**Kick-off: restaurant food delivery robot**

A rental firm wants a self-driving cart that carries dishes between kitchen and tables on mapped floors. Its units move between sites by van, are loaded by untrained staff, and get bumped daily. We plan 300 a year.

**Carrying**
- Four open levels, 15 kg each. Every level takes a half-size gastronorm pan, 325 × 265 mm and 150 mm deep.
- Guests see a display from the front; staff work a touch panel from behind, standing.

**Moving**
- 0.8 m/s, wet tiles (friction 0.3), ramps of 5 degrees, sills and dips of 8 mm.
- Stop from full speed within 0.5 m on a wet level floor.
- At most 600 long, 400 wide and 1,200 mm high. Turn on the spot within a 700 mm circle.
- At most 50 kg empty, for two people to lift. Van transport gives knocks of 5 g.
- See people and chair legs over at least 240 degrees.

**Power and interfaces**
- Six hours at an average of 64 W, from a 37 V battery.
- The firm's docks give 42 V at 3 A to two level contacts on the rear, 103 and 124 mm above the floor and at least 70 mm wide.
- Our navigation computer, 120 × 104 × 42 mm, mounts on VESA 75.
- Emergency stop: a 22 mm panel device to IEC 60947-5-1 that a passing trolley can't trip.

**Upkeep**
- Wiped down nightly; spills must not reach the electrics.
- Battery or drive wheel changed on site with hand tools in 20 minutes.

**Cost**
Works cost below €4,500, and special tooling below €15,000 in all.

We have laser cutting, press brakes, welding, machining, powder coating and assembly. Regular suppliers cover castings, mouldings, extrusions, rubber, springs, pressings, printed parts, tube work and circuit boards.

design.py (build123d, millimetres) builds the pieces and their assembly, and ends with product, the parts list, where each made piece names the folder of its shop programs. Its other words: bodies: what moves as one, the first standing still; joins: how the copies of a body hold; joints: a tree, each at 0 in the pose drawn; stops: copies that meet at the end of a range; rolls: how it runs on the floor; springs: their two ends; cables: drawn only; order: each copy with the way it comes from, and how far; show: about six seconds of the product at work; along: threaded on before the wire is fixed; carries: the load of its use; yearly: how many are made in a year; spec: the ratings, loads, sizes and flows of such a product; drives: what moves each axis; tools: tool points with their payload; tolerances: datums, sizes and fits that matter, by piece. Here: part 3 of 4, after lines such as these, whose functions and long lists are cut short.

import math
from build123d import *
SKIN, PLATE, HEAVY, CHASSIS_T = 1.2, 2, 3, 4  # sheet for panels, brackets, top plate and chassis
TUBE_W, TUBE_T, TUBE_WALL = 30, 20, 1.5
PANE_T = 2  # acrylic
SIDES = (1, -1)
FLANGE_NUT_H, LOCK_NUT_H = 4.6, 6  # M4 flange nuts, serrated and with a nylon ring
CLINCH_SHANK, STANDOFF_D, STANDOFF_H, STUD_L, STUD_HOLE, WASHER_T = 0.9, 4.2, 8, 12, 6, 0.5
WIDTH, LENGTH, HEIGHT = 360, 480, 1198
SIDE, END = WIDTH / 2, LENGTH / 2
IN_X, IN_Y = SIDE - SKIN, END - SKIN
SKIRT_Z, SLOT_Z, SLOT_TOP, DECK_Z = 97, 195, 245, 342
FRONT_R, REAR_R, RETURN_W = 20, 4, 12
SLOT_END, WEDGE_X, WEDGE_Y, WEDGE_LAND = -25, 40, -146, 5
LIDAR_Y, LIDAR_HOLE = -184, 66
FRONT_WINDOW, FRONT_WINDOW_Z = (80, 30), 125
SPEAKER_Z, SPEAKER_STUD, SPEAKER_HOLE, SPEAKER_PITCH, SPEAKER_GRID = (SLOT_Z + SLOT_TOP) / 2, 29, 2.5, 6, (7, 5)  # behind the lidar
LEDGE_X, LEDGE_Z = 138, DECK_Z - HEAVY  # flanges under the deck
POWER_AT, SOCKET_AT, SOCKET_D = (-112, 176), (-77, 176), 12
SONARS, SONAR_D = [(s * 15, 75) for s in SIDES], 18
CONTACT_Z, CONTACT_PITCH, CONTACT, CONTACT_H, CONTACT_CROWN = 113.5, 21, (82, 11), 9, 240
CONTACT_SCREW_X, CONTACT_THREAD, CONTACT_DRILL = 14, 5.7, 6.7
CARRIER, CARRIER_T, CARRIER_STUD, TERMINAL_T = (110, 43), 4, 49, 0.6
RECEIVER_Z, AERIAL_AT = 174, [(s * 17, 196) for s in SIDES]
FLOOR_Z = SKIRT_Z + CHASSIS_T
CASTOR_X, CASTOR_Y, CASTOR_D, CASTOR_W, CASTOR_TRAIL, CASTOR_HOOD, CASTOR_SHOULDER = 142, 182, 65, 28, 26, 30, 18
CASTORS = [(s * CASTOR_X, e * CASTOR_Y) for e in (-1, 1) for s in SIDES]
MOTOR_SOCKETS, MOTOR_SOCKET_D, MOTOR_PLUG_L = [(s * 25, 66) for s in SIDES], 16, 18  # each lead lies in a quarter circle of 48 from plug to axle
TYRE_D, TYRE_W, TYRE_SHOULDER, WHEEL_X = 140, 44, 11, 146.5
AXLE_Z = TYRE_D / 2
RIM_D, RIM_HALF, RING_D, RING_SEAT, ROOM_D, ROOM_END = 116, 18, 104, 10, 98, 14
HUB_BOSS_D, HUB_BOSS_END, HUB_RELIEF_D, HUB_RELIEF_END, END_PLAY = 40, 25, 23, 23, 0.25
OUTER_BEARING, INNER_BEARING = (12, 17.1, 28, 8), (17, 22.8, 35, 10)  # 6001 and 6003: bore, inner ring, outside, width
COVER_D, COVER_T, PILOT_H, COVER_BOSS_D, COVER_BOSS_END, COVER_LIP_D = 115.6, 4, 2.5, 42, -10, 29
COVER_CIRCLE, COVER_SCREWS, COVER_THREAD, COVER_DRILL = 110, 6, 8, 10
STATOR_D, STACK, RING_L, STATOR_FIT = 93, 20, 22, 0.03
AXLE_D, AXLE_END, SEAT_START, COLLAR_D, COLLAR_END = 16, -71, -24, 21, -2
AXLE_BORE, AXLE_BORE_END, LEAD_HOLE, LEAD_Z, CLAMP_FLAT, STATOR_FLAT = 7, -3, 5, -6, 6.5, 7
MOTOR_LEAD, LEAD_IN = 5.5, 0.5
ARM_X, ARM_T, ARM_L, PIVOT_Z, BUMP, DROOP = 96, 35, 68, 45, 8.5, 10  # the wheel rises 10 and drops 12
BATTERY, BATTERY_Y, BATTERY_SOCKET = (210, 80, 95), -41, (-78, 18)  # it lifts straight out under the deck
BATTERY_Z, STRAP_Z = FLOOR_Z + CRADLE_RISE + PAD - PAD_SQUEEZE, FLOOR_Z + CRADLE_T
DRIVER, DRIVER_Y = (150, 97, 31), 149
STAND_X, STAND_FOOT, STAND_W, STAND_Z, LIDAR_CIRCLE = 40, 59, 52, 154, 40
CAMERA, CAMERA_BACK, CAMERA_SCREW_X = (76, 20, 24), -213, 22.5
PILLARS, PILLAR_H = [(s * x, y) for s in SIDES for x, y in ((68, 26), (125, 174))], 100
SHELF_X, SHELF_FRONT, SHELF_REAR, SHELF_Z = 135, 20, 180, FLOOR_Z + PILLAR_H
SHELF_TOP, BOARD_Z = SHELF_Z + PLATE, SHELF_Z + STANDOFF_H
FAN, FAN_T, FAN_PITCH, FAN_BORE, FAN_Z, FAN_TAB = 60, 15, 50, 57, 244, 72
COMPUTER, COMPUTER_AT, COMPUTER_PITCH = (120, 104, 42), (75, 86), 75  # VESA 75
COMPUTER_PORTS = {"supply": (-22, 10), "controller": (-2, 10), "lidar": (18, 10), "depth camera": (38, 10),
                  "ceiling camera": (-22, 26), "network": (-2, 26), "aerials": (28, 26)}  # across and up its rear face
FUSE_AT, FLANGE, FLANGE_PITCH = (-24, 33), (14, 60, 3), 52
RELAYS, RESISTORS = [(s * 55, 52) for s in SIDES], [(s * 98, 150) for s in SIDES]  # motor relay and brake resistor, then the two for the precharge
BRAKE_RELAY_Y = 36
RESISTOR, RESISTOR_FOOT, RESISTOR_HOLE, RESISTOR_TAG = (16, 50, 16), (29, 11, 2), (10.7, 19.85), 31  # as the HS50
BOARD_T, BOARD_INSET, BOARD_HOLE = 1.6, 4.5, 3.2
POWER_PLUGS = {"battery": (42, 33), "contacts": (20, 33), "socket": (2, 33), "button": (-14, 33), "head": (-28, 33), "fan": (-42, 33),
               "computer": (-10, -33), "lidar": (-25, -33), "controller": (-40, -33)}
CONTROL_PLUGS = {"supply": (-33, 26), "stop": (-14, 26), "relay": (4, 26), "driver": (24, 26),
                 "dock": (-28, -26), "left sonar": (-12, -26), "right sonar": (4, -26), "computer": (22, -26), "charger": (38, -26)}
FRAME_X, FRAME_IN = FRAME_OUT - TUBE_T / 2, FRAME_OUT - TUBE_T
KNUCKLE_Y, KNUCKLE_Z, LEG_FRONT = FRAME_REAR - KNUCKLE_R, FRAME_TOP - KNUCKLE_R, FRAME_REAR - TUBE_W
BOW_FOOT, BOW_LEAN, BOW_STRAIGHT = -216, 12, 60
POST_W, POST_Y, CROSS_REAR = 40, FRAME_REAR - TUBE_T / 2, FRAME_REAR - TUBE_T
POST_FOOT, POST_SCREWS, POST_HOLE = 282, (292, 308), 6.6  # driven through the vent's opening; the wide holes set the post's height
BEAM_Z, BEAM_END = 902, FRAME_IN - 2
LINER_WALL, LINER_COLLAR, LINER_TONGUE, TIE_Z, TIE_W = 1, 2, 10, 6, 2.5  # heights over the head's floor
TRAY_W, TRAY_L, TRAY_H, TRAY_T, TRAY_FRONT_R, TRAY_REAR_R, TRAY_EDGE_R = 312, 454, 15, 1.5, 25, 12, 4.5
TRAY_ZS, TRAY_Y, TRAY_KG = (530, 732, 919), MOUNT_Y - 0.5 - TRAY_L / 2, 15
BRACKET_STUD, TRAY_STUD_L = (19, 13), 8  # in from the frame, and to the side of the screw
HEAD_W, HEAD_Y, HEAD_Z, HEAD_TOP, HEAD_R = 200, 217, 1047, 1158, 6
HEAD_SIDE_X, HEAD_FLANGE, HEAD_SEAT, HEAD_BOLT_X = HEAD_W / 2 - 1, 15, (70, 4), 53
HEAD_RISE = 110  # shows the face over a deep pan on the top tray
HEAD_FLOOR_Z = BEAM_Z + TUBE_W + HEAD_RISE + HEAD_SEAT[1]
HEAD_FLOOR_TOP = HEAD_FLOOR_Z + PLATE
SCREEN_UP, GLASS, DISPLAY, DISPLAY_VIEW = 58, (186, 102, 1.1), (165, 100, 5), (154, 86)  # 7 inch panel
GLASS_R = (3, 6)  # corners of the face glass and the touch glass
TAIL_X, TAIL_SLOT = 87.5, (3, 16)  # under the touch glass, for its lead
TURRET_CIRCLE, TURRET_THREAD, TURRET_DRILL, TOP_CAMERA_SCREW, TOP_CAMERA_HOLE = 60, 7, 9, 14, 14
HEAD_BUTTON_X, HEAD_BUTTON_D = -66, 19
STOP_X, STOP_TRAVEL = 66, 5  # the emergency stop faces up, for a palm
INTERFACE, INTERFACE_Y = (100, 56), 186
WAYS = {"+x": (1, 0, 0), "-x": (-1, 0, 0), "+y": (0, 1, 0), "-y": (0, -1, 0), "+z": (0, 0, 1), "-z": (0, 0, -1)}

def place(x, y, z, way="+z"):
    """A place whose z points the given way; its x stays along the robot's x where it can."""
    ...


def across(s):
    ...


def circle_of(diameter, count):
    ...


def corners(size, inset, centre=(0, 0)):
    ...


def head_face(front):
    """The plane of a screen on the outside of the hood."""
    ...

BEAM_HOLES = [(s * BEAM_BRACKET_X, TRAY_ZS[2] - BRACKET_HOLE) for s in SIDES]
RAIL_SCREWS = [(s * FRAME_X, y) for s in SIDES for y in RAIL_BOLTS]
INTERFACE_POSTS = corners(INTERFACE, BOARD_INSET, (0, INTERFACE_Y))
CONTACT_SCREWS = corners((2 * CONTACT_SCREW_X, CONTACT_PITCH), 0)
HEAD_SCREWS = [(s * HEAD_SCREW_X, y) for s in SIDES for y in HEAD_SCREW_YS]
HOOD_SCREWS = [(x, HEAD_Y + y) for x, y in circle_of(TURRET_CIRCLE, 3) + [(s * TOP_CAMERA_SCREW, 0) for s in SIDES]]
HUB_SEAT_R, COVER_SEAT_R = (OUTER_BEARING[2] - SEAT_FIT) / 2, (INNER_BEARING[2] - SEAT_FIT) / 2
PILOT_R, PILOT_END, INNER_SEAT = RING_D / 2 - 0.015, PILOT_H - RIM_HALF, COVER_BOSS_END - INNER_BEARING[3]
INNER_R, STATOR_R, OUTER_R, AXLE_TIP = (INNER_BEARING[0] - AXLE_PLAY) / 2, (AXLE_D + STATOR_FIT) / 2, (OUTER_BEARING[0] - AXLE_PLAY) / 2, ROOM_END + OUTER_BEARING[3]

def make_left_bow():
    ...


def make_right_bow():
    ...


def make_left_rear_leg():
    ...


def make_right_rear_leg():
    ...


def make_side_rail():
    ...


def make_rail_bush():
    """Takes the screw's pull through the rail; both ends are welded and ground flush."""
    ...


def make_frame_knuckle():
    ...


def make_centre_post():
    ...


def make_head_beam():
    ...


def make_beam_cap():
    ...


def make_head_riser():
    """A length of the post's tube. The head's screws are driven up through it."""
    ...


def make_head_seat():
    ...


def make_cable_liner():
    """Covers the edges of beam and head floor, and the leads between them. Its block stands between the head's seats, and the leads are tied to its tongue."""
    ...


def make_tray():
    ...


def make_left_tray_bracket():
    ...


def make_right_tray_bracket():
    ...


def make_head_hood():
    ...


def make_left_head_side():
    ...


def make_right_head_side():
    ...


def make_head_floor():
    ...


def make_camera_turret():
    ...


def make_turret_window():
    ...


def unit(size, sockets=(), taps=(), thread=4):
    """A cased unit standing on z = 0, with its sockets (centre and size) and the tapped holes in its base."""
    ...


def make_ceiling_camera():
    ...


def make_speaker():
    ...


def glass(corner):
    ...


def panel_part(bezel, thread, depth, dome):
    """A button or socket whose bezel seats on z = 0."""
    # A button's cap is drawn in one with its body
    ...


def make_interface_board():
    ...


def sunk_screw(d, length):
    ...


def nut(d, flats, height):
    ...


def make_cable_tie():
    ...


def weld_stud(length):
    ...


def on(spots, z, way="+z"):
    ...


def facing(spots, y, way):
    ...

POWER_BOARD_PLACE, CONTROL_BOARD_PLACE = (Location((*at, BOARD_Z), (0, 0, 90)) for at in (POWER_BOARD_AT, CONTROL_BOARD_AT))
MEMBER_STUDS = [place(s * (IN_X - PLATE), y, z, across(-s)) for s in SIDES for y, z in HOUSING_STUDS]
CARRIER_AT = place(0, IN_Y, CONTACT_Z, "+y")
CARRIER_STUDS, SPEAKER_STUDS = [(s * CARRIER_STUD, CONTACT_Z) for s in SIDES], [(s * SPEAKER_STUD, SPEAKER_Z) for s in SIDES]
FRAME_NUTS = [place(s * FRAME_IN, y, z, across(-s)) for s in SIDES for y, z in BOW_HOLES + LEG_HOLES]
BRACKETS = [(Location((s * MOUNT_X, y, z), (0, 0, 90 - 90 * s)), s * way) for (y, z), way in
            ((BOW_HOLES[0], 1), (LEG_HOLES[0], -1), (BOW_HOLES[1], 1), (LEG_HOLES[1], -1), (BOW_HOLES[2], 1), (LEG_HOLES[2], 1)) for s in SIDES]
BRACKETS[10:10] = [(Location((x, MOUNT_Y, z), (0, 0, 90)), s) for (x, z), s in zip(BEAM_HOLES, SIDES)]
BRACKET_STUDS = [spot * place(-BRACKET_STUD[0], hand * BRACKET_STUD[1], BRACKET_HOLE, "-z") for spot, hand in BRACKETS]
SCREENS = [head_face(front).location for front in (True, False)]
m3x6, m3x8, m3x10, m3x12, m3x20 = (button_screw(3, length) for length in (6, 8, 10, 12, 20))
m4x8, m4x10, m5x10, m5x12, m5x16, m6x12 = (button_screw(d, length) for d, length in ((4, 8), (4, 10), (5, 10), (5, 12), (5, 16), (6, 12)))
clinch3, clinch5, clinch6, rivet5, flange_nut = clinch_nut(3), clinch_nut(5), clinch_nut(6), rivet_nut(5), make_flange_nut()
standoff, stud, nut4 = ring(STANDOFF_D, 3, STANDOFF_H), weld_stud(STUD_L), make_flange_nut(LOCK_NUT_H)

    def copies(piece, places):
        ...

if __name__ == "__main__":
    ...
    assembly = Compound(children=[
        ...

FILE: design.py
        *copies(m3x12, [CARRIER_AT * spot for spot in on(CONTACT_SCREWS[:2], -CARRIER_T - TERMINAL_T - WASHER_T, "-z")]),  # Terminal screw
        *copies(m3x10, [CARRIER_AT * spot for spot in on(CONTACT_SCREWS[2:], -CARRIER_T, "-z")]),  # Contact screw
        *copies(stud, facing(CARRIER_STUDS, IN_Y, "-y") + facing(SPEAKER_STUDS, WEDGE_Y + SKIN, "+y") + MEMBER_STUDS),  # Weld stud

        *copies(nut4, facing(CARRIER_STUDS, IN_Y - CARRIER_T, "-y") + facing(SPEAKER_STUDS, WEDGE_Y + SKIN + 4, "+y")),  # Stud nut
        place(0, WEDGE_Y + SKIN, SPEAKER_Z, "+y") * make_speaker(),  # Speaker-1
        Pos(FRAME_X, 0, 0) * make_left_bow(),  # Left bow-1
        Pos(-FRAME_X, 0, 0) * make_right_bow(),  # Right bow-1
        Pos(FRAME_X, 0, 0) * make_left_rear_leg(),  # Left rear leg-1
        Pos(-FRAME_X, 0, 0) * make_right_rear_leg(),  # Right rear leg-1
        *copies(make_frame_knuckle(), [Pos(s * FRAME_X, KNUCKLE_Y, KNUCKLE_Z) for s in SIDES]),  # Frame knuckle
        *copies(make_side_rail(), [Pos(s * FRAME_X, 0, DECK_Z) for s in SIDES]),  # Side rail
        *copies(make_rail_bush(), on(RAIL_SCREWS, DECK_Z)),  # Rail bush
        *copies(clinch6, on(RAIL_SCREWS, LEDGE_Z - PLATE, "-z")),  # Rail nut
        *copies(sunk_screw(6, 40), on(RAIL_SCREWS, DECK_Z + TUBE_W)),  # Rail screw
        *copies(rivet5, FRAME_NUTS),  # Frame nut
        Pos(0, POST_Y, 0) * make_centre_post(),  # Centre post-1
        Pos(0, POST_Y, BEAM_Z + TUBE_W / 2) * make_head_beam(),  # Head beam-1
        *copies(make_beam_cap(), [place(s * BEAM_END, POST_Y, BEAM_Z + TUBE_W / 2, across(s)) for s in SIDES]),  # Beam cap
        *copies(make_head_riser(), [Pos(s * HEAD_BOLT_X, POST_Y, BEAM_Z + TUBE_W) for s in SIDES]),  # Head riser
        *copies(make_head_seat(), [Pos(s * HEAD_BOLT_X, POST_Y, BEAM_Z + TUBE_W + HEAD_RISE) for s in SIDES]),  # Head seat
        Pos(0, POST_Y, BEAM_Z + TUBE_W) * make_cable_liner(),  # Cable liner-1
        Pos(0, POST_Y, HEAD_FLOOR_TOP + TIE_Z) * make_cable_tie(),  # Cable tie-1
        *copies(rivet5, facing(BEAM_HOLES, POST_Y - TUBE_T / 2, "-y")),  # Post nut
        *copies(clinch5, facing([(0, z) for z in POST_SCREWS], CROSS_REAR - PLATE, "-y")),  # Cross member nut
        *copies(m5x10, facing([(0, z) for z in POST_SCREWS], CROSS_REAR + TUBE_WALL, "+y")),  # Post screw
        *copies(make_tray(), [Pos(0, TRAY_Y, z) for z in TRAY_ZS]),  # Tray
        *copies(weld_stud(TRAY_STUD_L), BRACKET_STUDS),  # Tray stud
        *copies(make_left_tray_bracket(), [spot for spot, hand in BRACKETS if hand > 0]),  # Left tray bracket
        *copies(make_right_tray_bracket(), [spot for spot, hand in BRACKETS if hand < 0]),  # Right tray bracket
        *copies(flange_nut, [spot * Pos(0, 0, PLATE) for spot in BRACKET_STUDS]),  # Tray nut
        *copies(m5x16, [spot * place(-PLATE, 0, 0, "-x") for spot, _ in BRACKETS]),  # Tray screw
        make_head_hood(),  # Head hood-1
        make_left_head_side(),  # Left head side-1
        make_right_head_side(),  # Right head side-1
        Pos(0, 0, HEAD_FLOOR_Z) * make_head_floor(),  # Head floor-1
        *copies(clinch3, on(HEAD_SCREWS, HEAD_FLOOR_TOP + SKIN)),  # Head side nut
        *copies(m3x6, on(HEAD_SCREWS, HEAD_FLOOR_Z, "-z")),  # Head floor screw
        *copies(clinch5, on([(s * HEAD_BOLT_X, POST_Y) for s in SIDES], HEAD_FLOOR_TOP)),  # Head nut
        *copies(m5x10, on([(s * HEAD_BOLT_X, POST_Y) for s in SIDES], HEAD_FLOOR_Z - HEAD_SEAT[1], "-z")),  # Head screw
        *copies(standoff, on(INTERFACE_POSTS, HEAD_FLOOR_Z)),  # Interface standoff
        Pos(0, INTERFACE_Y, HEAD_FLOOR_Z + STANDOFF_H) * make_interface_board(),  # Interface board-1
        *copies(m3x6, on(INTERFACE_POSTS, HEAD_FLOOR_Z + STANDOFF_H + BOARD_T)),  # Interface screw
        SCREENS[0] * glass(GLASS_R[0]),  # Face glass-1
        SCREENS[1] * glass(GLASS_R[1]),  # Touch glass-1
        SCREENS[0] * Pos(0, 0, -SKIN - DISPLAY[2]) * unit(DISPLAY),  # Face display-1
        SCREENS[1] * Pos(0, 0, -SKIN - DISPLAY[2]) * unit(DISPLAY),  # Control display-1
        Pos(0, HEAD_Y, HEAD_TOP) * make_camera_turret(),  # Camera turret-1
        Pos(0, HEAD_Y, HEIGHT - PANE_T) * make_turret_window(),  # Turret window-1
        Pos(0, HEAD_Y, HEAD_TOP) * make_ceiling_camera(),  # Ceiling camera-1
        *copies(m3x6, on(HOOD_SCREWS, HEAD_TOP - SKIN, "-z")),  # Hood screw
        Pos(HEAD_BUTTON_X, HEAD_Y, HEAD_TOP) * panel_part(22, HEAD_BUTTON_D, 30, 1.5),  # Head button-1
        place(HEAD_BUTTON_X, HEAD_Y, HEAD_TOP - SKIN, "-z") * nut(HEAD_BUTTON_D, 22, 3),  # Head button nut-1
    ])


# ---- Pieces
WHITE, BLACK = "#f4f5f4 paint", "black paint"
SHEET, STEEL, STRONG, ALLOY = "steel DC01", "mild steel S235", "structural steel S355", "aluminium 6061-T6"
MOTOR = "outer-rotor brushless motor 93 x 20, 36 V 150 W, 5 N m, Hall sensors"
ENCODER = "magnetic ring encoder 50 x 42, 1024 lines"
CASTOR = "swivel castor 65 x 28 polyurethane, hooded, stem M12 with hexagon socket, 50 kg"
STOP_BUTTON = "emergency stop button 22 mm, 30 mm head, twist release, 2 NC"
AXIAL_FAN = "axial fan 60 x 60 x 15, 12 V, 28 m3/h"


def made(material, finish, *names):
    return {name: {"folder": name.lower().replace(" ", "_"), "material": material, "finish": finish} for name in names}


def standard(size, *names, finish="zinc steel"):
    return {name: {"bought": size, "finish": finish} for name in names}


def bought(what, material, finish, grams, threads=()):
    return {"bought": what, "material": material, "finish": finish, "grams": grams, "threads": list(threads)}


def thread(d, start, end, spots=((0, 0),), male=False, pitch=None):
    return [{"male": male, "d": d, "pitch": pitch or {3: 0.5, 4: 0.7, 5: 0.8, 6: 1, 12: 1.75}[d], "from": [x, y, start], "to": [x, y, end]} for x, y in spots]


PIECES = {
    **made(SHEET, WHITE, "Shell", "Left side panel", "Right side panel", "Brow", "Slot floor", "Slot wall", "Rear panel", "Vent plate",
           "Left side member", "Right side member", "Cross member", "Top plate", "Deck", "Left tray bracket", "Right tray bracket", "Beam cap",
           "Head hood", "Left head side", "Right head side", "Head floor"),
    **made(STEEL, WHITE, "Left bow", "Right bow", "Left rear leg", "Right rear leg", "Side rail", "Rail bush", "Frame knuckle", "Centre post", "Head beam", "Head riser", "Head seat"),
    **made(SHEET, BLACK, "Wheel guard", "Wheel housing", "Guard tie", "Sensor box", "Battery cradle", "Lidar stand", "Camera bracket"),
    **made(STRONG, WHITE, "Tray"),  # the cold-forming grade S355MC
    **made(STRONG, BLACK, "Chassis"),
    **made(STEEL, BLACK, "Battery strap"),
    **made("spring steel", "zinc steel", "Suspension spring"),
    **made("acetal (POM)", "black plastic", "Spring cup"),
    **made(STEEL, "zinc steel", "Pivot bracket", "Axle cap"),
    **made(ALLOY, "black anodised aluminium", "Swing arm"),
    **made(ALLOY, BLACK, "Wheel hub", "Hub cover"),
    **made(ALLOY, WHITE, "Camera turret"),
    **made("aluminium 5052-H32", "aluminium", "Electronics plate"),
    **made("alloy steel 42CrMo4", "blackened steel", "Axle"),
    **made("stainless steel 303", "stainless steel", "Arm pin"),
    **made("rubber NR", "black rubber", "Stop sleeve"),
    **made("foam", "black rubber", "Battery pad", "Deck gasket", "Lidar seal"),  # closed cells, with an adhesive back
    **made("PA12", "white plastic", "Cable liner"),
    **made("acrylic", "black plastic", "Front window", "Rear window"),  # passes infrared
    **made("acrylic", "clear", "Turret window"),
    **made("phenolic laminate", "black plastic", "Contact carrier"),
    **made("copper", "copper", "Charge contact"),
    **made("FR4", "green plastic", "Power board", "Controller board"),
    # Screws and pillars have a locking patch on the thread; the terminal screws have wave washers instead.
    **standard("ISO7380 M3x6", "Resistor screw", "Board screw", "Vent screw", "Head floor screw", "Interface screw", "Hood screw"),
    **standard("ISO7380 M3x8", "Depth camera screw", "Lidar screw"),
    **standard("ISO7380 M3x10", "Hub cover screw", "Contact screw"),
    **standard("ISO7380 M3x12", "Terminal screw"),
    **standard("DIN137 M3", "Terminal washer"),
    **standard("ISO7380 M3x20", "Fan screw"),
    **standard("ISO10642 M3x12", "Deck screw", finish=WHITE),
    **standard("ISO7380 M4x8", "Guard screw", "Sensor box screw", "Cradle screw", "Driver screw", "Camera bracket screw", "Stand screw", "Pillar screw", "Unit screw", "Flange screw",
               "Relay screw"),
    **standard("ISO7380 M4x10", "Strap screw"),
    **standard("ISO7380 M5x10", "Post screw", "Head screw"),
    **standard("ISO7380 M5x12", "Body screw"),
    **standard("ISO7380 M5x16", "Tray screw"),
    **standard("ISO4762 M5x20", "Axle cap screw"),
    **standard("ISO7380 M6x12", "Pivot bracket screw"),
    **standard("ISO2338 4x8", "Pivot bracket dowel", finish="steel"),
    **standard("ISO10642 M6x40", "Rail screw", finish=WHITE),
    **standard("CLINCH M3", "Fan nut", "Vent nut", "Head side nut"),
    **standard("CLINCH M4", "Flange nut"),
    **standard("CLINCH M5", "Body nut", "Head nut", "Cross member nut"),
    **standard("CLINCH M6", "Pivot bracket nut", "Rail nut"),
    **standard("STANDOFF M3x8", "Board standoff", "Interface standoff"),
    **standard("ISO7040 M12", "Castor nut"),
    **standard("DIN6799 8", "Pin clip"),
    **{f"Hub bearing {race} ring": bought("ball bearing 6001-2RS, 12 x 28 x 8, sealed", "bearing steel 100Cr6", "steel", grams) for race, grams in (("inner", 7), ("outer", 15))},
    **{f"Cover bearing {race} ring": bought("ball bearing 6003-2RS, 17 x 35 x 10, sealed", "bearing steel 100Cr6", "steel", grams) for race, grams in (("inner", 13), ("outer", 26))},
    **{name: bought("blind rivet nut M5, flat head, sheet 0.5-3, steel", "zinc steel", "zinc steel", 1.96, thread(5, -6.5, -12)) for name in ("Frame nut", "Post nut")},
    "Deck nut": bought("blind rivet nut M3, flat head, closed end, sheet 0.5-2, steel", "zinc steel", "zinc steel", 1.5, thread(3, -4.5, -12)),
    "Cable tie": {**bought("cable tie 2.5 x 100, nylon, 80 N", "pa66", "white plastic", 0.3), "flexible": True},
    "Body washer": bought("heavy washer DIN 7349 M5, 5.3 x 15 x 2, 200 HV, zinc plated", "zinc steel", "zinc steel", 2.4),
    "Deck cord": bought("silicone sponge cord 3 x 3, closed cells, food grade, joined to a ring", "silicone foam", "white rubber", 5),
    "Tray stud": bought("weld stud M4 x 8, ISO 13918 PT, steel 4.8, copper plated", STEEL, "steel", 0.73, thread(4, 2, TRAY_STUD_L, male=True)),
    "Weld stud": bought("weld stud M4 x 12, mild steel", STEEL, "steel", 1.2, thread(4, 1, STUD_L, male=True)),
    "Pillar": bought("hexagon standoff M4 x 100, male and female, 8 across flats", "zinc steel", "zinc steel", 43, thread(4, 0, -6, male=True) + thread(4, PILLAR_H, PILLAR_H - 10)),
    **{name: bought("serrated flange nut M4, class 8, zinc plated", "steel, class 8", "zinc steel", 1.46, thread(4, 0, FLANGE_NUT_H)) for name in ("Housing nut", "Tray nut")},
    # Its flange spans the wide holes of contact carrier and speaker; it is tightened to 0.5 N m, as both are plastic.
    "Stud nut": bought("flange lock nut M4 with nylon ring, smooth flange 10, class 8, zinc plated", "steel, class 8", "zinc steel", 1.7, thread(4, 0, LOCK_NUT_H)),
    "Motor socket": bought("keyed hub motor panel socket M16, 3 poles of 15 A and 9 for signals, IP67", "brass", "nickel", 18,
                           thread(MOTOR_SOCKET_D, -CHASSIS_T, 6, male=True, pitch=1.5) + thread(14, 6, 14, male=True, pitch=1)),
    "Motor plug": bought("keyed hub motor plug, angled, 3 poles of 15 A and 9 for signals, IP67", "pa6", "black plastic", 14, thread(14, 7, 14, pitch=1)),
    "Motor socket nut": bought("thin panel nut M16x1.5, hexagon 20, 3 thick, brass", "brass", "nickel", 4, thread(MOTOR_SOCKET_D, 0, 3, pitch=1.5)),
    "Axle grommet": bought("flanged cable sleeve 7 x 5.5, silicone", "silicone", "black rubber", 0.4),
    "Lead sleeve": bought("insulating sleeve 5 x 4, silicone", "silicone", "white rubber", 0.1),
    "Pivot bush": bought("flanged plain bush 10 x 12 x 10, flange 18, plastic", "filled pa6 with solid lubricant", "dark grey plastic", 0.7),
    "Ring terminal": bought("ring terminal M3, 1.5 mm2, crimped", "copper", "tin", 0.8),
    "Tyre": bought("solid tyre 140 x 44 for a rim of 116", "rubber", "black rubber", 220),
    "Motor stator": bought(MOTOR, "electrical steel and copper", "copper", 800),
    "Motor rotor": bought(MOTOR, "steel and neodymium magnets", "steel", 260),
    "Encoder head": bought(ENCODER, "FR4", "green plastic", 6),
    "Encoder ring": bought(ENCODER, "bonded ferrite", "dark grey plastic", 8),
    "Castor stem": bought(CASTOR, "steel", "blackened steel", 110, thread(12, 0, 22, male=True)),
    "Castor fork": bought(CASTOR, "steel", BLACK, 220),
    "Castor wheel": bought(CASTOR, "polyurethane on nylon", "black rubber", 75),
    "Battery": bought("lithium-ion battery 37 V 16 Ah, 10S5P, with protection board and thermistor", "pvc", "#2a62b8 plastic", 2900),
    "Motor driver": bought("two-channel hub motor servo driver, 24 to 48 V, 15 A a channel, CAN, 12 V logic supply, stop input", "aluminium", "black anodised aluminium", 420),
    "Navigation computer": bought("fanless navigation computer 12 V 18 W, 32 GB, dual-band wireless", "aluminium", "aluminium", 650,
                                  thread(4, 0, 8, corners((COMPUTER_PITCH, COMPUTER_PITCH), 0))),
    "Fuse holder": bought("fuse holder with blade fuse 20 A 58 V", "pa6", "black plastic", 30),
    **{name: bought("changeover power relay 48 V DC 40 A, coil 12 V 1.8 W", "pa6", "dark grey plastic", 70) for name in ("Motor relay", "Precharge relay")},
    "Brake relay": bought("power relay, 4 make contacts 48 V DC 16 A, coil 12 V 1.8 W", "pa6", "dark grey plastic", 70),
    "Brake resistor": bought("aluminium-housed resistor 1.2 ohm 50 W", "aluminium", "#c9a13b plastic", 32),
    "Precharge resistor": bought("aluminium-housed resistor 10 ohm 50 W", "aluminium", "#c9a13b plastic", 32),
    "Fan frame": bought(AXIAL_FAN, "pbt", "black plastic", 24),
    "Fan rotor": bought(AXIAL_FAN, "pbt", "dark grey plastic", 17),
    "Lidar": bought("2D lidar scanner 905 nm, 270 degrees, 12 V 3 W, Ethernet", "pc", "black plastic", 190, thread(3, 0, 8, circle_of(LIDAR_CIRCLE, 3))),
    "Depth camera": bought("stereo depth camera, USB 5 V 2 W", "aluminium", "dark grey plastic", 60, thread(3, 0, 8, [(s * CAMERA_SCREW_X, 0) for s in SIDES])),
    "Ceiling camera": bought("wide-angle camera module, USB 5 V 1 W", "aluminium", "black plastic", 45, thread(3, 0, 8, [(s * TOP_CAMERA_SCREW, 0) for s in SIDES])),
    "Dock receiver": bought("infrared dock receiver 5 V", "abs", "black plastic", 10),
    "Aerial": bought("adhesive dual-band aerial 30 x 10", "polyimide", "dark grey plastic", 1),
    "Ultrasonic sensor": bought("ultrasonic range sensor M18, 5 V", "abs", "#dfe1e0 plastic", 9, thread(SONAR_D, 0, -20, male=True, pitch=1)),
    "Sensor nut": bought("thin panel nut M18x1, hexagon 24, 4 thick, brass", "brass", "nickel", 8, thread(SONAR_D, 0, 4, pitch=1)),
    "Speaker": bought("boxed speaker 4 ohm 3 W", "abs", "black plastic", 28),
    "Emergency stop body": bought(STOP_BUTTON, "pa6", "black plastic", 14, thread(22, -13, -0.5, male=True, pitch=1.5)),
    "Emergency stop head": bought(STOP_BUTTON, "pa6", "red plastic", 9),
    "Emergency stop nut": bought(STOP_BUTTON, "pa6", "grey plastic", 4, thread(22, -SKIN - 6, -SKIN, pitch=1.5)),
    "Emergency stop contacts": bought(STOP_BUTTON, "pa6", "grey plastic", 28),
    "Power button": bought("panel push button 22 mm, latching, 48 V 2 A", "aluminium", "#eceeed plastic", 24, thread(22, 0, -14, male=True, pitch=1)),
    "Power button nut": bought("panel nut M22 x 1", "brass", "nickel", 4, thread(22, 0, 3, pitch=1)),
    "Charge socket": bought("DC panel socket 12 mm with switch contact, 48 V 5 A", "brass", "nickel", 9, thread(SOCKET_D, 0, -14, male=True, pitch=1)),
    "Charge socket nut": bought("panel nut M12 x 1", "brass", "nickel", 1.2, thread(SOCKET_D, 0, 2.5, pitch=1)),
    "Head button": bought("panel push button 19 mm, momentary, 24 V 2 A", "aluminium", "#4c8a2c plastic", 18, thread(HEAD_BUTTON_D, 0, -14, male=True, pitch=1)),
    "Head button nut": bought("panel nut M19 x 1", "brass", "nickel", 3, thread(HEAD_BUTTON_D, 0, 3, pitch=1)),
    "Interface board": bought("single-board computer 5 V 5 W, two display ports, Ethernet, audio", "FR4", "green plastic", 55),
    "Face glass": bought("cover glass 186 x 102 x 1.1", "glass", "#c9f3f6 plastic", 52),
    "Touch glass": bought("capacitive touch glass 186 x 102 x 1.1", "glass", "black plastic", 52),
    **{name: bought("7 inch LCD module 1024 x 600, 5 V 2 W", "glass", "steel", 140) for name in ("Face display", "Control display")},
}


# ---- Bodies, joins and joints
def each(name, count, first=1):
    return [f"{name}-{k}" for k in range(first, first + count)]


def of_side(name, count, k):
    """The copies of the k-th of several like groups."""
    return each(name, count, (k - 1) * count + 1)


def joined(how, copies, to):
    return [[copy, to, how] for copy in copies]


DRIVES = [(1, 1, "left"), (2, -1, "right")]  # copy number, side, name
CASTOR_NAMES = ["front left castor", "front right castor", "rear left castor", "rear right castor"]
BRACKET_COPIES = [f"{'Left' if hand > 0 else 'Right'} tray bracket-{k // 2 + 1}" for k, (_, hand) in enumerate(BRACKETS)]
BODIES, JOINTS, JOINS = {"base": ["Chassis-1"], "stop button": ["Emergency stop head-1"], "fan rotor": ["Fan rotor-1"]}, [], []
for k, s, side in DRIVES:
    BODIES[f"{side} arm"] = [f"{name}-{k}" for name in ("Swing arm", "Axle cap", "Axle", "Axle grommet", "Lead sleeve", "Motor stator", "Encoder head",
                                                        "Hub bearing inner ring", "Cover bearing inner ring")]
    BODIES[f"{side} arm"] += [copy for name in ("Pivot bush", "Axle cap screw") for copy in of_side(name, 2, k)]
    BODIES[f"{side} wheel"] = [f"{name}-{k}" for name in ("Wheel hub", "Hub cover", "Tyre", "Motor rotor", "Encoder ring", "Hub bearing outer ring",
                                                          "Cover bearing outer ring")] + of_side("Hub cover screw", COVER_SCREWS, k)
    JOINTS += [{"name": f"{side} suspension", "type": "hinge", "on": "base", "moves": f"{side} arm", "at": [s * ARM_X, -ARM_L, PIVOT_Z], "axis": [1, 0, 0],
                "range": [-DROOP, BUMP], "holds_by": "load"},
               {"name": f"{side} wheel", "type": "hinge", "on": f"{side} arm", "moves": f"{side} wheel", "at": [s * WHEEL_X, 0, AXLE_Z], "axis": [1, 0, 0]}]
    JOINS += [[f"Motor stator-{k}", f"Axle-{k}", "press"]]
    JOINS += joined("glue", [f"Axle grommet-{k}", f"Lead sleeve-{k}"], f"Axle-{k}")  # sealed in with silicone
    JOINS += joined("glue", [f"Tyre-{k}", f"Motor rotor-{k}"], f"Wheel hub-{k}") + joined("press", of_side("Pivot bush", 2, k), f"Swing arm-{k}")
    JOINS += [[f"Hub bearing outer ring-{k}", f"Wheel hub-{k}", "press"], [f"Cover bearing outer ring-{k}", f"Hub cover-{k}", "press"],
              [f"Encoder ring-{k}", f"Hub cover-{k}", "glue"], [f"Encoder head-{k}", f"Motor stator-{k}", "glue"]]
    # Frames and body are TIG welded and ground flush. The tight seam round the deck's opening is fused without filler, so that the cord sits in its corner.
    # Other laps are plug or spot welded.
    bow_copy, leg_copy, member = (f"{side.title()} {name}-1" for name in ("bow", "rear leg", "side member"))
    JOINS += joined("weld", [bow_copy, leg_copy], f"Frame knuckle-{k}") + joined("weld", [bow_copy, leg_copy, *of_side("Rail bush", 3, k)], f"Side rail-{k}")
    JOINS += joined("weld", ["Shell-1", "Brow-1", "Slot floor-1", "Rear panel-1", "Top plate-1", member], f"{side.title()} side panel-1")
    JOINS += joined("crimp", each("Frame nut", 3, 6 * k - 5), bow_copy) + joined("crimp", each("Frame nut", 3, 6 * k - 2), leg_copy)
    JOINS += joined("press", of_side("Body nut", 3, k) + of_side("Rail nut", 3, k), member)
    JOINS += joined("crimp", of_side("Deck nut", 3, k), member) + joined("crimp", each("Deck nut", 2, 5 + 2 * k), f"Cross member-{k}") + [["Deck gasket-1", member, "glue"]]
    JOINS += joined("weld", ["Shell-1", "Top plate-1", *each("Cross member", 2), *each("Weld stud", 2, 3 + 2 * k)], member) + joined("weld", each("Guard tie", 2), f"Wheel guard-{k}")
    JOINS += [[f"{side.title()} head side-1", "Head hood-1", "weld"]] + joined("press", of_side("Head side nut", 2, k), f"{side.title()} head side-1")
for k, (name, (x, y)) in enumerate(zip(CASTOR_NAMES, CASTORS), 1):
    BODIES[f"{name} fork"], BODIES[f"{name} wheel"] = [f"Castor fork-{k}"], [f"Castor wheel-{k}"]
    JOINTS += [{"name": f"{name} swivel", "type": "hinge", "on": "base", "moves": f"{name} fork", "at": [x, y, SKIRT_Z], "axis": [0, 0, 1]},
               {"name": f"{name} wheel", "type": "hinge", "on": f"{name} fork", "moves": f"{name} wheel", "at": [x, y - math.copysign(CASTOR_TRAIL, y), CASTOR_D / 2], "axis": [1, 0, 0]}]
JOINTS += [{"name": "stop button", "type": "slide", "on": "base", "moves": "stop button", "at": [STOP_X, HEAD_Y, HEAD_TOP], "axis": [0, 0, -1], "range": [0, STOP_TRAVEL]},
           {"name": "fan", "type": "hinge", "on": "base", "moves": "fan rotor", "at": [0, SHELF_REAR - PLATE, FAN_Z], "axis": [0, 1, 0]}]
JOINS += [
    ["Slot floor-1", "Shell-1", "weld"],
    *joined("weld", ["Brow-1", "Slot floor-1", *each("Weld stud", 2, 3)], "Slot wall-1"),
    *joined("weld", ["Brow-1", "Rear panel-1", *each("Cross member", 2)], "Top plate-1"),
    *joined("weld", each("Weld stud", 2), "Rear panel-1"),
    *joined("weld", ["Centre post-1", *each("Head riser", 2), *each("Beam cap", 2), *each("Tray stud", 2, 13)], "Head beam-1"),
    *[join for k in (1, 2, 3) for join in joined("weld", of_side("Tray stud", 4, k), f"Tray-{k}")],
    *[[f"Head seat-{k}", f"Head riser-{k}", "weld"] for k in (1, 2)],
    *joined("press", each("Pivot bracket nut", 4) + each("Pivot bracket dowel", 4), "Chassis-1"),
    *joined("press", each("Board standoff", 8) + each("Fan nut", 4) + each("Flange nut", 2), "Electronics plate-1"),
    *joined("press", each("Vent nut", 4), "Rear panel-1"),
    *joined("press", each("Cross member nut", 2), "Cross member-1"), *joined("crimp", each("Post nut", 2), "Head beam-1"),
    *joined("press", each("Head nut", 2) + each("Interface standoff", 4), "Head floor-1"),
    # Windows, screens and aerials are bonded with acrylic foam tape, which is drawn without thickness
    *joined("glue", ["Rear panel-1", "Dock receiver-1", *each("Aerial", 2)], "Rear window-1"),
    *joined("glue", ["Face glass-1", "Touch glass-1", "Face display-1", "Control display-1"], "Head hood-1"),
    ["Front window-1", "Shell-1", "glue"], ["Turret window-1", "Camera turret-1", "glue"], *joined("glue", each("Battery pad", 2), "Battery cradle-1"),
    ["Lidar seal-1", "Slot floor-1", "glue"], ["Deck cord-1", "Top plate-1", "press"], ["Cable tie-1", "Cable liner-1", "tie"],
]


# ---- Order of assembly
# Service: with the deck off, the battery is unplugged on top and lifts out after its straps; fuse, boards and computer lie beside it, driver and relays under their plate.
# The deck lifts with a blade once its cord is pulled out. The motors unscrew below, once the guards are off and their plugs are out.
# The head's hood comes off with the top tray in place; a short key reaches its four screws from below. The lidar and the front castors' nuts need the body lifted.
# A bead of silicone along the rails and round the feet of bows and post keeps spills out; it is not drawn
def put(copies, way=None, travel=30):
    step = {"put": [copies] if isinstance(copies, str) else copies}
    return step if way is None else {**step, "from": list(WAYS.get(way, way)), "travel": travel}


def group(name, *steps):
    return {"group": name, "steps": list(steps)}


def drive_groups(k, s, side):
    outward, inward = across(s), across(-s)
    return [
        # Each bearing is pressed in by its outer ring. The motor is closed on a guided arbor, as the magnets pull before the bearing meets the axle.
        group(f"{side} hub", put(f"Wheel hub-{k}"), put([f"Hub bearing inner ring-{k}", f"Hub bearing outer ring-{k}"], inward, 45),
              put(f"Motor rotor-{k}", inward, 35), put(f"Tyre-{k}", outward, 50)),
        group(f"{side} cover", put(f"Hub cover-{k}"), put([f"Cover bearing inner ring-{k}", f"Cover bearing outer ring-{k}"], outward, 15), put(f"Encoder ring-{k}", outward, 10)),
        group(f"{side} motor", put(f"Axle-{k}"), put(f"Lead sleeve-{k}", "-z", 12), put(f"Axle grommet-{k}", inward, 15),
              put(f"Motor stator-{k}", outward, 40), put(f"Encoder head-{k}", inward, 80),
              put(f"@{side} hub", outward, 50), put(f"@{side} cover", inward, 70), put(of_side("Hub cover screw", COVER_SCREWS, k), inward, 15)),
        group(f"{side} arm", put(f"Swing arm-{k}"), put(f"Pivot bush-{2 * k - 1}", "+x", 12), put(f"Pivot bush-{2 * k}", "-x", 12),
              put(f"Stop sleeve-{k}", outward, 40)),
    ]


def drive_steps(k, s, side):
    return [put(f"Spring cup-{k}", "-z", 45), put(f"Suspension spring-{k}", "-z", 45),
            put(f"@{side} arm", "-z", 70), put(of_side("Arm pin", 2, k), across(s), 52), put(of_side("Pin clip", 2, k), (0, 0, s), 14),
            put(f"@{side} motor", "-z", 90), put(f"Axle cap-{k}", "-z", 35), put(of_side("Axle cap screw", 2, k), "-z", 30)]


def frame_groups(k, s, side):
    return [
        group(f"{side} member", put(f"{side.title()} side member-1"), put(of_side("Body nut", 3, k), "+z", 5), put(of_side("Rail nut", 3, k), "-z", 5),
              put(each("Weld stud", 2, 3 + 2 * k), across(-s))),
        group(f"{side} head side", put(f"{side.title()} head side-1"), put(of_side("Head side nut", 2, k), "+z", 5)),
        group(f"{side} frame", put(f"Side rail-{k}"), put(of_side("Rail bush", 3, k), "+z", 35), put(f"{side.title()} rear leg-1", "+y"), put(f"Frame knuckle-{k}", "+z"),
              put(f"{side.title()} bow-1", "-y"), put(of_side("Frame nut", 6, k), across(-s), 15)),
    ]


ALONG_BOW = (0, math.sin(math.radians(BOW_LEAN)), math.cos(math.radians(BOW_LEAN)))
FACE_WAYS = [tuple(head_face(front).z_dir) for front in (True, False)]
ORDER = [
    *[step for drive in DRIVES for step in drive_groups(*drive) + frame_groups(*drive)],
    group("guards", put("Guard tie-1"), put(each("Wheel guard", 2), "-z", 70), put("Guard tie-2", "-z", 20)),
    group("depth camera", put("Camera bracket-1"), put("Depth camera-1", "-y"), put(each("Depth camera screw", 2), "+y", 12)),
    group("lidar", put("Lidar stand-1"), put("Lidar-1", "+z"), put(each("Lidar screw", 3), "-z", 12)),
    group("electronics", put("Electronics plate-1"), put(each("Board standoff", 8) + each("Flange nut", 2), "-z", 10), put(each("Fan nut", 4), "+y", 5),
          put(["Fan frame-1", "Fan rotor-1"], "-y"), put(each("Fan screw", 4), "-y", 25), put(["Navigation computer-1", "Fuse holder-1"], "+z"),
          put(each("Unit screw", 4), "-z", 12), put(["Power board-1", "Controller board-1"], "+z"), put(each("Board screw", 8) + each("Flange screw", 2), "+z", 10)),
    group("rear panel", put("Rear panel-1"), put(each("Vent nut", 4), "-y", 5), put(each("Weld stud", 2), "-y")),
    group("slot wall", put("Slot wall-1"), put(each("Weld stud", 2, 3), "+y")),
    group("rear cross member", put("Cross member-1"), put(each("Cross member nut", 2), "-y", 5)),
    group("contacts", put("Contact carrier-1"), put(each("Charge contact", 2), "+y"), put(each("Ring terminal", 2), "-y"), put(each("Terminal washer", 2), "-y"),
          put(each("Terminal screw", 2) + each("Contact screw", 2), "-y", 15)),
    group("body", put("Shell-1"), put("Left side panel-1", "+x"), put("Right side panel-1", "-x"), put("Slot floor-1", "+z", 160), put("@slot wall", "+z", 160), put("Brow-1", "-y", 240),
          *[{"put": [f"@{side} member"], "path": [[-s * (RETURN_W + 2), 0, 0], [0, LENGTH, 0]]} for _, s, side in DRIVES],
          put("@rear cross member", "+z", 70), put("Cross member-2", "+z", 70), put("Top plate-1", "+z"), put("@rear panel", "+y", 60), put(each("Deck nut", 10), "+z", 15),
          put("Deck gasket-1", "+z", 15), put("Lidar seal-1", "-z", 110), put("Front window-1", "+y", 20), put("Rear window-1", "-y", 20), put(["Dock receiver-1", *each("Aerial", 2)], "-y", 20),
          put("@contacts", "-y"), put(each("Stud nut", 2), "-y", 12), put("Speaker-1", "+y"), put(each("Stud nut", 2, 3), "+y", 12),
          put(["Power button-1", "Charge socket-1", *each("Ultrasonic sensor", 2)], "+y", 45), put(["Power button nut-1", "Charge socket nut-1", *each("Sensor nut", 2)], "-y", 45),
          put("@left frame", ALONG_BOW, 30), put("@right frame", ALONG_BOW, 30), put(each("Rail screw", 6), "+z", 45),
          *[{"put": [f"Wheel housing-{k}"], "path": [[-s * 30, 0, 0], [0, 0, -90]]} for k, s, _ in DRIVES],
          *[{"put": of_side("Housing nut", 2, k), "path": [[-s * 90, 0, 0], [0, 0, -90]]} for k, s, _ in DRIVES]),
    group("post", put("Head beam-1"), put("Centre post-1", "-z"), put(each("Head riser", 2), "+z"), put(each("Head seat", 2), "+z"), put("Beam cap-1", "+x"), put("Beam cap-2", "-x"),
          put(each("Tray stud", 2, 13), "-z"), put(each("Post nut", 2), "-y", 15)),
    group("head floor", put("Head floor-1"), put(each("Head nut", 2), "+z", 5), put(each("Interface standoff", 4), "-z", 10), put("Interface board-1", "+z"),
          put(each("Interface screw", 4), "+z", 10)),
    group("head", put("Head hood-1"), put("@left head side", "+x"), put("@right head side", "-x"),
          put(["Camera turret-1", "Ceiling camera-1", "Head button-1", "Emergency stop body-1", "Emergency stop head-1"], "+z", 45), put(each("Hood screw", 5), "-z", 10),
          put(["Head button nut-1", "Emergency stop nut-1"], "-z", 35), put("Emergency stop contacts-1", "-z", 60), put("Turret window-1", "+z", 10),
          put("Face display-1", "-z", 120), put("Control display-1", "-z", 120), put("Face glass-1", FACE_WAYS[0]), put("Touch glass-1", FACE_WAYS[1])),
    # A tray goes in with its brackets pushed inward on their slots; its nuts are tightened once the brackets are screwed to the frames.
    *[group(f"tray {k}", put(f"Tray-{k}"), put(of_side("Tray stud", 4, k), "-z"), put(BRACKET_COPIES[4 * k - 4:4 * k], "-z"), put(of_side("Tray nut", 4, k), "-z", 10)) for k in (1, 2, 3)],
    put("Chassis-1"), put(each("Pivot bracket nut", 4) + each("Pivot bracket dowel", 4), "+z", 10),
    put(each("Motor socket", 2), "+z"), put(each("Motor socket nut", 2), "-z", 20), put(each("Pivot bracket", 2), "-z"), put(each("Pivot bracket screw", 4), "-z", 70),
    *[step for drive in DRIVES for step in drive_steps(*drive)], put(each("Motor plug", 2), "-z", 12),
    put("@guards", "-z", 110), put("Sensor box-1", "-z"), put(each("Guard screw", 8) + each("Sensor box screw", 4), "-z", 12),
    *[put([f"Castor stem-{k}", f"Castor fork-{k}", f"Castor wheel-{k}"], "-z") for k in (1, 2, 3, 4)], put(each("Castor nut", 4), "+z", 25),
    put("Battery cradle-1", "+z"), put(each("Cradle screw", 2), "+z", 12),
    put([*each("Battery pad", 2), "Motor driver-1", "Motor relay-1", "Precharge relay-1", "Brake relay-1", "Brake resistor-1", "Precharge resistor-1", "@depth camera"], "+z"),
    put(each("Driver screw", 4) + each("Relay screw", 6) + each("Resistor screw", 4) + each("Camera bracket screw", 2), "+z", 12),
    put("@lidar", "+z", 50), put(each("Stand screw", 4) + each("Pillar", 4), "+z", 12),
    put("@body", "+z", 250), put(each("Body washer", 6), "-z", 5), put(each("Body screw", 6), "-z", 15),
    put("@electronics", "+z", 160), put(each("Pillar screw", 4), "+z", 12),
    put(BRACKET_COPIES[12:], "+z", 120), put("Tray screw-13", "-x", 20), put("Tray screw-14", "+x", 20),
    put("@post", "+z", 120), put(each("Post screw", 2), "+y", 40), put(each("Tray nut", 2, 13), "-z", 10),
    put("Cable liner-1", "+z", 35), put("@head floor", "+z"), put(each("Head screw", 2), "-z", 160), {**put("Cable tie-1"), "in_place": "tied"},
    put("@head", "+z", 40), put(each("Head floor screw", 4), "-z", 10),
    put("Battery-1", "+z", 250), put(each("Battery strap", 2), "+z", 250), put(each("Strap screw", 4), "+z", 12),
    put("Deck-1", "+z"), put(each("Deck screw", 10), "+z", 15), put("Deck cord-1", "+z", 5), put("Vent plate-1", "+y"), put(each("Vent screw", 4), "+y", 10),
    *[put(f"@tray {k}", "-y", 480) for k in (1, 2, 3)],
    put(each("Tray screw", 10)[::2], "-x", 50), put(each("Tray screw", 10)[1::2], "+x", 50), put(each("Tray screw", 2, 11), "-y", 50),
]


# ---- Cables
def cable(d, colour, *points):
    """Each point is x, y, z and a heading, with the body in front if it isn't the base."""
    points = [point if isinstance(point[0], str) else ("base", *point) for point in points]
    return {"d": d, "finish": f"{colour} rubber", "through": [[body, [x, y, z], list(WAYS.get(way, way))] for body, x, y, z, way in points]}


def power(plug, way="+z", dx=0):
    x, y = POWER_PLUGS[plug]
    return *(POWER_BOARD_PLACE * Pos(x + dx, y, BOARD_T)).position, way


def control(plug, way="+z", dx=0):
    x, y = CONTROL_PLUGS[plug]
    return *(CONTROL_BOARD_PLACE * Pos(x + dx, y, BOARD_T)).position, way


def port(name, way, dx=0):
    x, z = COMPUTER_PORTS[name]
    return COMPUTER_AT[0] + x + dx, COMPUTER_AT[1] + COMPUTER[1] / 2 + 2, SHELF_TOP + z, way


def battery(dx):
    return BATTERY_SOCKET[0] + dx, BATTERY_Y + BATTERY_SOCKET[1], BATTERY_Z + BATTERY[2] + 8, "+z"


def driver(x, way="-z", dy=0):
    return x, DRIVER_Y + dy, FLOOR_Z + DRIVER[2] + 8, way

def resistor(k, e, way):
    return RESISTORS[k][0], RESISTORS[k][1] + e * RESISTOR_TAG, FLOOR_Z + RESISTOR[2] / 2 + 1, way


def fuse(e, way, dy=0):
    return FUSE_AT[0] + 12 * e, FUSE_AT[1] + dy, SHELF_TOP + 24, way


def relay(k, x, y, way):
    return RELAYS[k][0] + x, RELAYS[k][1] + y, FLOOR_Z + 36, way


def brake_relay(x, y):
    return x, BRAKE_RELAY_Y + y, FLOOR_Z + 36, "-z"


def up_the_post(s, e):
    """One of four lanes: under the cross member, past the screws and through the beam."""
    x, y = s * 11, POST_Y + 3 * e
    return (x, y - 24, POST_FOOT - 18 - 3 * e, "+y"), (x, y, POST_FOOT + 6, "+z"), (x, y, BEAM_Z - 50, "+z"), (s * 6, y, BEAM_Z - 4, "+z"), (s * 6, y, HEAD_FLOOR_TOP + LINER_TONGUE, "+z")


def interface(x, way):
    return x, INTERFACE_Y + INTERFACE[1] / 2 - 8, HEAD_FLOOR_Z + STANDOFF_H + BOARD_T + 8, way


def display_lead(front, x):
    face = head_face(front)
    end = face.origin - face.z_dir * (SKIN + DISPLAY[2]) + Vector(x, 0, 0)
    return cable(1, "orange", interface(x, "+z"), (*end, tuple(face.z_dir)))


TERMINAL = (CONTACT_SCREW_X + 15, IN_Y - CARRIER_T - 2)
SPEAKER_RUN = [(-8, WEDGE_Y + SKIN + 16, SPEAKER_Z, "+y"), (-42, -104, 251, (-1, 0, 1)), (-105, -90, 292, (-2, 2, 1)), (-120, -29, 303, "+y"), (-56, 168, 305, (1, 1, 0)),
               *up_the_post(-1, -1), (-13, 216, HEAD_Z + 31, (-1, -1, 0)), interface(-23, "-z")]
HEAD_RUN = [(-78, 161, 264, (1, 2, 0)), *up_the_post(-1, 1), (-6, 219, HEAD_Z + 37, "-y"), interface(-9, "-z")]
# Supply rails
#   37 V (30 to 42), 20 A fuse: battery -> fuse holder -> precharge resistor, bridged by the precharge relay -> motor relay -> motor driver, 2.5 mm2; 12 A at the peak of both motors.
#   37 V, 4 A fuse: fuse holder -> power board. Contacts and socket charge it at 42 V 3 A through blocking diodes;
#     the controller reads the voltage ahead of each diode, and so knows when a charger has made contact.
#   12 V 3 A, power board: navigation computer 1.5 A, lidar 0.25 A, fan 0.13 A, two relay coils at a time 0.3 A, the driver's logic 0.1 A.
#   5 V 3 A, power board: interface board with both displays 1.8 A, 2.5 A while it speaks, on two cores of AWG 16; controller with its sensors 0.2 A.
# Loads and inputs
#   Each motor's phases, Hall sensors and encoder: one lead from the motor driver, through a sealed plug under the chassis and the hollow axle.
#   Motor driver: CAN from the controller. Controller: serial line to the computer; dock receiver and both ultrasonic sensors on its plugs.
#   Start: the motor relay closes on 10 ohm, 4.2 A; the precharge relay follows when the driver reports a full bus. A bus that rises too soon or too fast shows a welded contact.
#   Stop button, category 1: one NC contact opens the driver's stop input, the other tells the controller. The driver, still on the battery, brakes at 0.8 m/s2:
#     1 s and 0.4 m from 0.8 m/s, with 84 N at 105 kg. A hardware timer on the controller board drops motor and precharge relay after 2 s, whatever the software does.
#   The motor relay at rest empties the driver's capacitors into the brake resistor, 35 A at most. The brake relay then shorts the phases of both motors.
#   There is no holding brake. On 5 degrees, loaded, the robot creeps at 0.14 m/s after the stop button; switched off it can be pushed, and rolls there at 0.6 m/s.
#   A plug in the charge socket opens its switch contact, which keeps the relays off by the same timer. Power button: enables both converters.
#   Lidar, depth camera, ceiling camera, aerials and interface board: ports of the computer. Speaker, displays, touch glass and head button: interface board.
# A lead of several cores is drawn as one strand, and without its plugs on boards and units
CABLES = [
    # Battery to motor driver
    cable(3.5, "red", battery(-4), (-62, 4, 256, (2, 3, 0)), fuse(-1, "-z")),
    cable(3.5, "black", battery(4), (-72, -6, 238, "+y"), (-62, 12, 210, (1, 0, -3)), (-20, 66, 176, (1, 2, 0)), (-9, 104, 175, "+y"), driver(4)),
    cable(3.5, "red", fuse(1, "+z", -3), (-11, 17, 240, "-y"), (-11, 4, 227, "-z"), (-26, 24, 178, (-1, 1, -1)), relay(1, 10, -12, "-z")),
    cable(2.5, "brown", relay(1, 6, -12, "+z"), (-66, 72, 162, (-1, 2, 0)), resistor(1, -1, "-z")),
    cable(2.5, "brown", resistor(1, 1, "+z"), (-80, 140, 163, (1, -2, 1)), relay(1, 6, 12, "-z")),
    cable(3.5, "red", relay(1, 10, 12, "+z"), (2, 56, 186, (4, -1, 0)), relay(0, -8, -12, "-z")),
    cable(3.5, "red", relay(0, -8, 12, "+z"), (26, 118, 186, (-1, 2, 0)), driver(13)),
    cable(2.5, "brown", relay(0, 8, 12, "+z"), (80, 88, 154, (1, 1, 0)), resistor(0, -1, "-z")),
    cable(2.5, "black", resistor(0, 1, "+z"), (67, 167, 146, (-2, -1, 1)), (24, 156, 159, "-x"), driver(0.5, dy=4)),
    # Motors
    *[cable(MOTOR_LEAD - 0.1, "black", driver(s * 42, "+z"), (s * 34, 108, 172, "-y"), (x, y, FLOOR_Z + 13, "-z")) for (x, y), s in zip(MOTOR_SOCKETS, SIDES)],
    *[cable(4.5, "grey", driver(s * 54, "+z"), (s * 46, 112, 192, (-s, -3, 0)), (s * 16, 68, 166, (-s, -3, -1)), brake_relay(s * 12, 8)) for s in SIDES],
    *[cable(MOTOR_LEAD - 0.1, "black", (x, y - MOTOR_PLUG_L, AXLE_Z, "-y"), *[(f"{side} arm", s * (WHEEL_X + z), 0, AXLE_Z, across(s)) for z in (AXLE_END - 2, AXLE_BORE_END)])
      for (x, y), (_, s, side) in zip(MOTOR_SOCKETS, DRIVES)],
    *[cable(1.5, colour, *[(f"{side} arm", s * (WHEEL_X + LEAD_Z + dx), y, z, "-z") for z in (AXLE_Z, AXLE_Z - 26)])
      for _, s, side in DRIVES for colour, dx, y in (("yellow", -0.8, -0.8), ("green", -0.8, 0.8), ("blue", 0.8, 0.8))],
    *[cable(1.2, "grey", *[(f"{side} arm", s * (WHEEL_X + LEAD_Z + 0.8), -0.8, z, "-z") for z in (AXLE_Z, AXLE_Z - 13)],
            (f"{side} arm", s * (WHEEL_X + RING_SEAT - RING_L / 2 - BOARD_T), -0.8, AXLE_Z - 20, (s, 0, -1))) for _, s, side in DRIVES],
    # Boards, computer and sensors
    cable(2.5, "red", fuse(1, "+z", 3), (-75, 79, 260, (-1, 2, 0)), power("battery", "-z", -2.5)),
    cable(2.5, "black", power("battery", "+z", 2.5), (-110, 169, 230, (1, 1, 0)), (-76, 185, 211, (1, 0, -1)), (-29, 167, 180, (2, -1, -1)), driver(-3)),
    cable(3.5, "grey", control("driver"), (-44, 152, 237, "+y"), (-40, 184, 207, "-z"), (-28, 169, 176, (1, -1, -1)), driver(-12)),
    cable(3.5, "grey", power("controller"), (-93, 54, 244, (0, -1, 1)), (-59, 45, 259, (2, 1, -1)), control("supply", "-z")),
    cable(3.5, "black", power("computer"), (-34, 114, 247, (2, 1, 1)), (43, 159, 232, (1, 0, -2)), port("supply", "-y")),
    cable(3, "grey", control("computer"), (26, 146, 262, (2, 1, 1)), (75, 162, 236, "-z"), port("controller", "-y")),
    cable(3.6, "blue", (8, LIDAR_Y + 35, STAND_Z + 14, "+y"), (65, -108, 173, "+x"), (126, -40, 183, "+y"), (147, 111, 208, "+y"), (115, 160, 216, "-x"), port("lidar", "-y")),
    cable(3, "black", (-8, LIDAR_Y + 35, STAND_Z + 14, "+y"), (-58, -105, 176, "-x"), (-124, -52, 191, "+y"), (-110, 10, 218, (1, 2, 1)), (-79, 62, 234, (1, 1, 0)),
          power("lidar", "-z")),
    cable(3.6, "black", (CAMERA[0] / 2, CAMERA_BACK - 10, FRONT_WINDOW_Z, "+x"), (80, -190, 137, (1, 2, 1)), (114, -106, 170, (1, 2, 1)), (143, 4, 195, "+y"),
          (163, 125, 207, "+y"), (133, 160, 210, "-x"), port("depth camera", "-y")),
    cable(3.5, "yellow", control("stop"), (-42, 118, 285, (0, 1, 1)), (-4, 166, 302, (1, 2, -1)), (7, POST_Y - 24, POST_FOOT - 18, "+y"), (7, POST_Y, POST_FOOT + 6, "+z"),
          (7, POST_Y, BEAM_Z - 50, "+z"), (0, POST_Y, BEAM_Z - 4, "+z"), (0, POST_Y, HEAD_FLOOR_TOP + LINER_TONGUE, "+z"), (0, POST_Y + 2, HEAD_Z + 43, "+z"),
          (43, 259, HEAD_TOP - 40, "+x"), (STOP_X, HEAD_Y + 19, HEAD_TOP - 38, "-y")),
    cable(2.5, "grey", control("relay", dx=-3), (-56, 66, 240, "-y"), (-46, 11, 205, "-z"), (-56, 30, 166, (-1, 2, -2)), relay(1, -8, -12, "-z")),
    cable(2.5, "grey", control("relay", dx=3), (-16, 66, 250, (1, -2, 0)), (12, 12, 210, (1, 0, -3)), (48, 30, 171, (2, 1, -1)), relay(0, 8, -12, "-z")),
    cable(2.5, "grey", control("relay"), (-18, 62, 244, (1, -2, 0)), (4, 10, 210, "-z"), brake_relay(12, -8)),
    cable(2, "grey", control("charger"), (-20, 172, 286, (-2, 1, 0)), (-62, 200, 226, (-1, 0, -3)), (SOCKET_AT[0] + 3, END - 20, SOCKET_AT[1], "+y")),
    cable(3, "grey", control("dock"), (-20, 123, 261, (-1, 2, 1)), (-49, 217, 210, "-z"), (-20, IN_Y - 9, RECEIVER_Z, "+x")),
    cable(3, "grey", (SONARS[0][0], END - 16, SONARS[0][1] + SONAR_D / 2, "+z"), (15, 218, 139, "+z"), (34, 191, 225, (1, -1, 2)), (29, 138, 271, (-1, -2, 0)),
          control("left sonar", "-z")),
    cable(3, "grey", (SONARS[1][0], END - 16, SONARS[1][1] + SONAR_D / 2, "+z"), (-23, 221, 161, "+z"), (-41, 191, 262, (0, -1, 1)), (-30, 149, 275, (1, -2, 0)),
          control("right sonar", "-z")),
    cable(2.5, "red", (*TERMINAL, CONTACT_Z + CONTACT_PITCH / 2, "+x"), (46, 220, 138, (0, -1, 1)), (3, 194, 187, (-2, 0, 1)), (-55, 181, 222, (-2, -1, 1)),
          (-99, 150, 237, (-1, -1, 0)), power("contacts", "-z", -2)),
    cable(2.5, "black", (*TERMINAL, CONTACT_Z - CONTACT_PITCH / 2, "+x"), (46, 220, 117, (0, -1, 1)), (0, 200, 166, (-2, 0, 1)), (-78, 197, 209, (-2, 0, 1)),
          (-125, 155, 235, "-y"), power("contacts", "-z", 2)),
    cable(4, "black", (SOCKET_AT[0], END - 20, SOCKET_AT[1], "-y"), (-83, 190, 208, "+z"), (-111, 151, 247, (-1, -2, 0)), power("socket", "-z")),
    cable(3, "grey", (POWER_AT[0], END - 36, POWER_AT[1], "-y"), (-130, 180, 187, (-1, -1, 1)), (-144, 148, 218, (0, -1, 1)), (-136, 117, 232, (1, -2, 0)),
          power("button", "-z")),
    cable(1.2, "grey", (AERIAL_AT[0][0], IN_Y - PANE_T - 1, AERIAL_AT[0][1], "-y"), (72, 182, 215, (2, -1, 1)), port("aerials", "-y", 3)),
    cable(1.2, "grey", (AERIAL_AT[1][0], IN_Y - PANE_T - 1, AERIAL_AT[1][1], "-y"), (69, 177, 218, (2, -1, 1)), port("aerials", "-y", -3)),
    *[cable(1.2, colour, power("fan", dx=1.25 * e), (-90, 120 + e, 251 - e, (1, 2, 0)), (-FAN / 2, SHELF_REAR - 10 + e, FAN_Z + 10 - e, "+x")) for e, colour in ((1, "red"), (-1, "black"))],
    # Head
    *[cable(2.5, colour, power("head", dx=pin), *[(x + 1.5 * e, y - 1.5 * e, *rest) for x, y, *rest in HEAD_RUN]) for e, pin, colour in ((1, -4, "red"), (-1, 0, "black"))],
    cable(3.6, "blue", port("network", "+y"), (66, 167, 241, (-1, 2, 2)), (35, 184, 258, "-x"), *up_the_post(1, 1), (6, 219, HEAD_Z + 37, "-y"), interface(9, "-z")),
    cable(3.2, "black", port("ceiling camera", "+y"), (50, 164, 272, (-1, 0, 2)), (32, 174, 287, (-1, 1, 0)), *up_the_post(1, -1), (0, HEAD_Y, HEAD_TOP - 12, "+z"),
          (0, HEAD_Y, HEAD_TOP, "+z")),
    *[cable(1.3, colour, *[(x + 0.8 * e, *rest) for x, *rest in SPEAKER_RUN]) for e, colour in ((1, "red"), (-1, "black"))],
    cable(2, "green", (HEAD_BUTTON_X, HEAD_Y, HEAD_TOP - 30, "-z"), interface(-28, "-z")),
    display_lead(True, 23), display_lead(False, 30),
    cable(1, "orange", (*head_face(False).origin + Vector(TAIL_X, 0, 0), tuple(-head_face(False).z_dir)), (66, 244, HEAD_Z + 45, (-2, -1, 0)), interface(33, "-z")),
]

LOAD_LEVELS = [("Deck-1", 0, DECK_Z)] + [(f"Tray-{k}", TRAY_Y, z + TRAY_T) for k, z in enumerate(TRAY_ZS, 1)]
OUTER_MIDDLE, INNER_MIDDLE = ROOM_END + OUTER_BEARING[3] / 2, INNER_SEAT + INNER_BEARING[3] / 2


def close_sizes(datum, shoulder, seats):
    """Places are radius and z. The shoulder, measured from the datum face, sets the bearings' end play; each seat has a band about its drawn size."""
    return {"general": "ISO 2768-mK", "datums": [[-r, 0, z] for r, z in (datum, seats[0][:2])],
            "features": [{"at": [-shoulder[0], 0, shoulder[1]], "place": 0.05}] + [{"at": [-r, 0, z], "size": band, "ra": 0.8} for r, z, band in seats]}


TOLERANCES = {
    "Axle": close_sizes((INNER_R + 1, COVER_BOSS_END), (OUTER_R + 1, ROOM_END),
                        [(INNER_R, INNER_MIDDLE, "js6"), (STATOR_R, (COLLAR_END + ROOM_END) / 2, "js6"), (OUTER_R, OUTER_MIDDLE, "js6")]),
    "Wheel hub": close_sizes((RIM_D / 2 - 0.5, -RIM_HALF), (HUB_SEAT_R - 1, AXLE_TIP + END_PLAY), [(RING_D / 2, 0, "H7"), (HUB_SEAT_R, OUTER_MIDDLE, "JS7")]),
    "Hub cover": close_sizes((COVER_D / 2 - 0.5, -RIM_HALF), (COVER_SEAT_R - 1, INNER_SEAT), [(PILOT_R, 1 - RIM_HALF, "js7"), (COVER_SEAT_R, INNER_MIDDLE, "JS7")]),
}
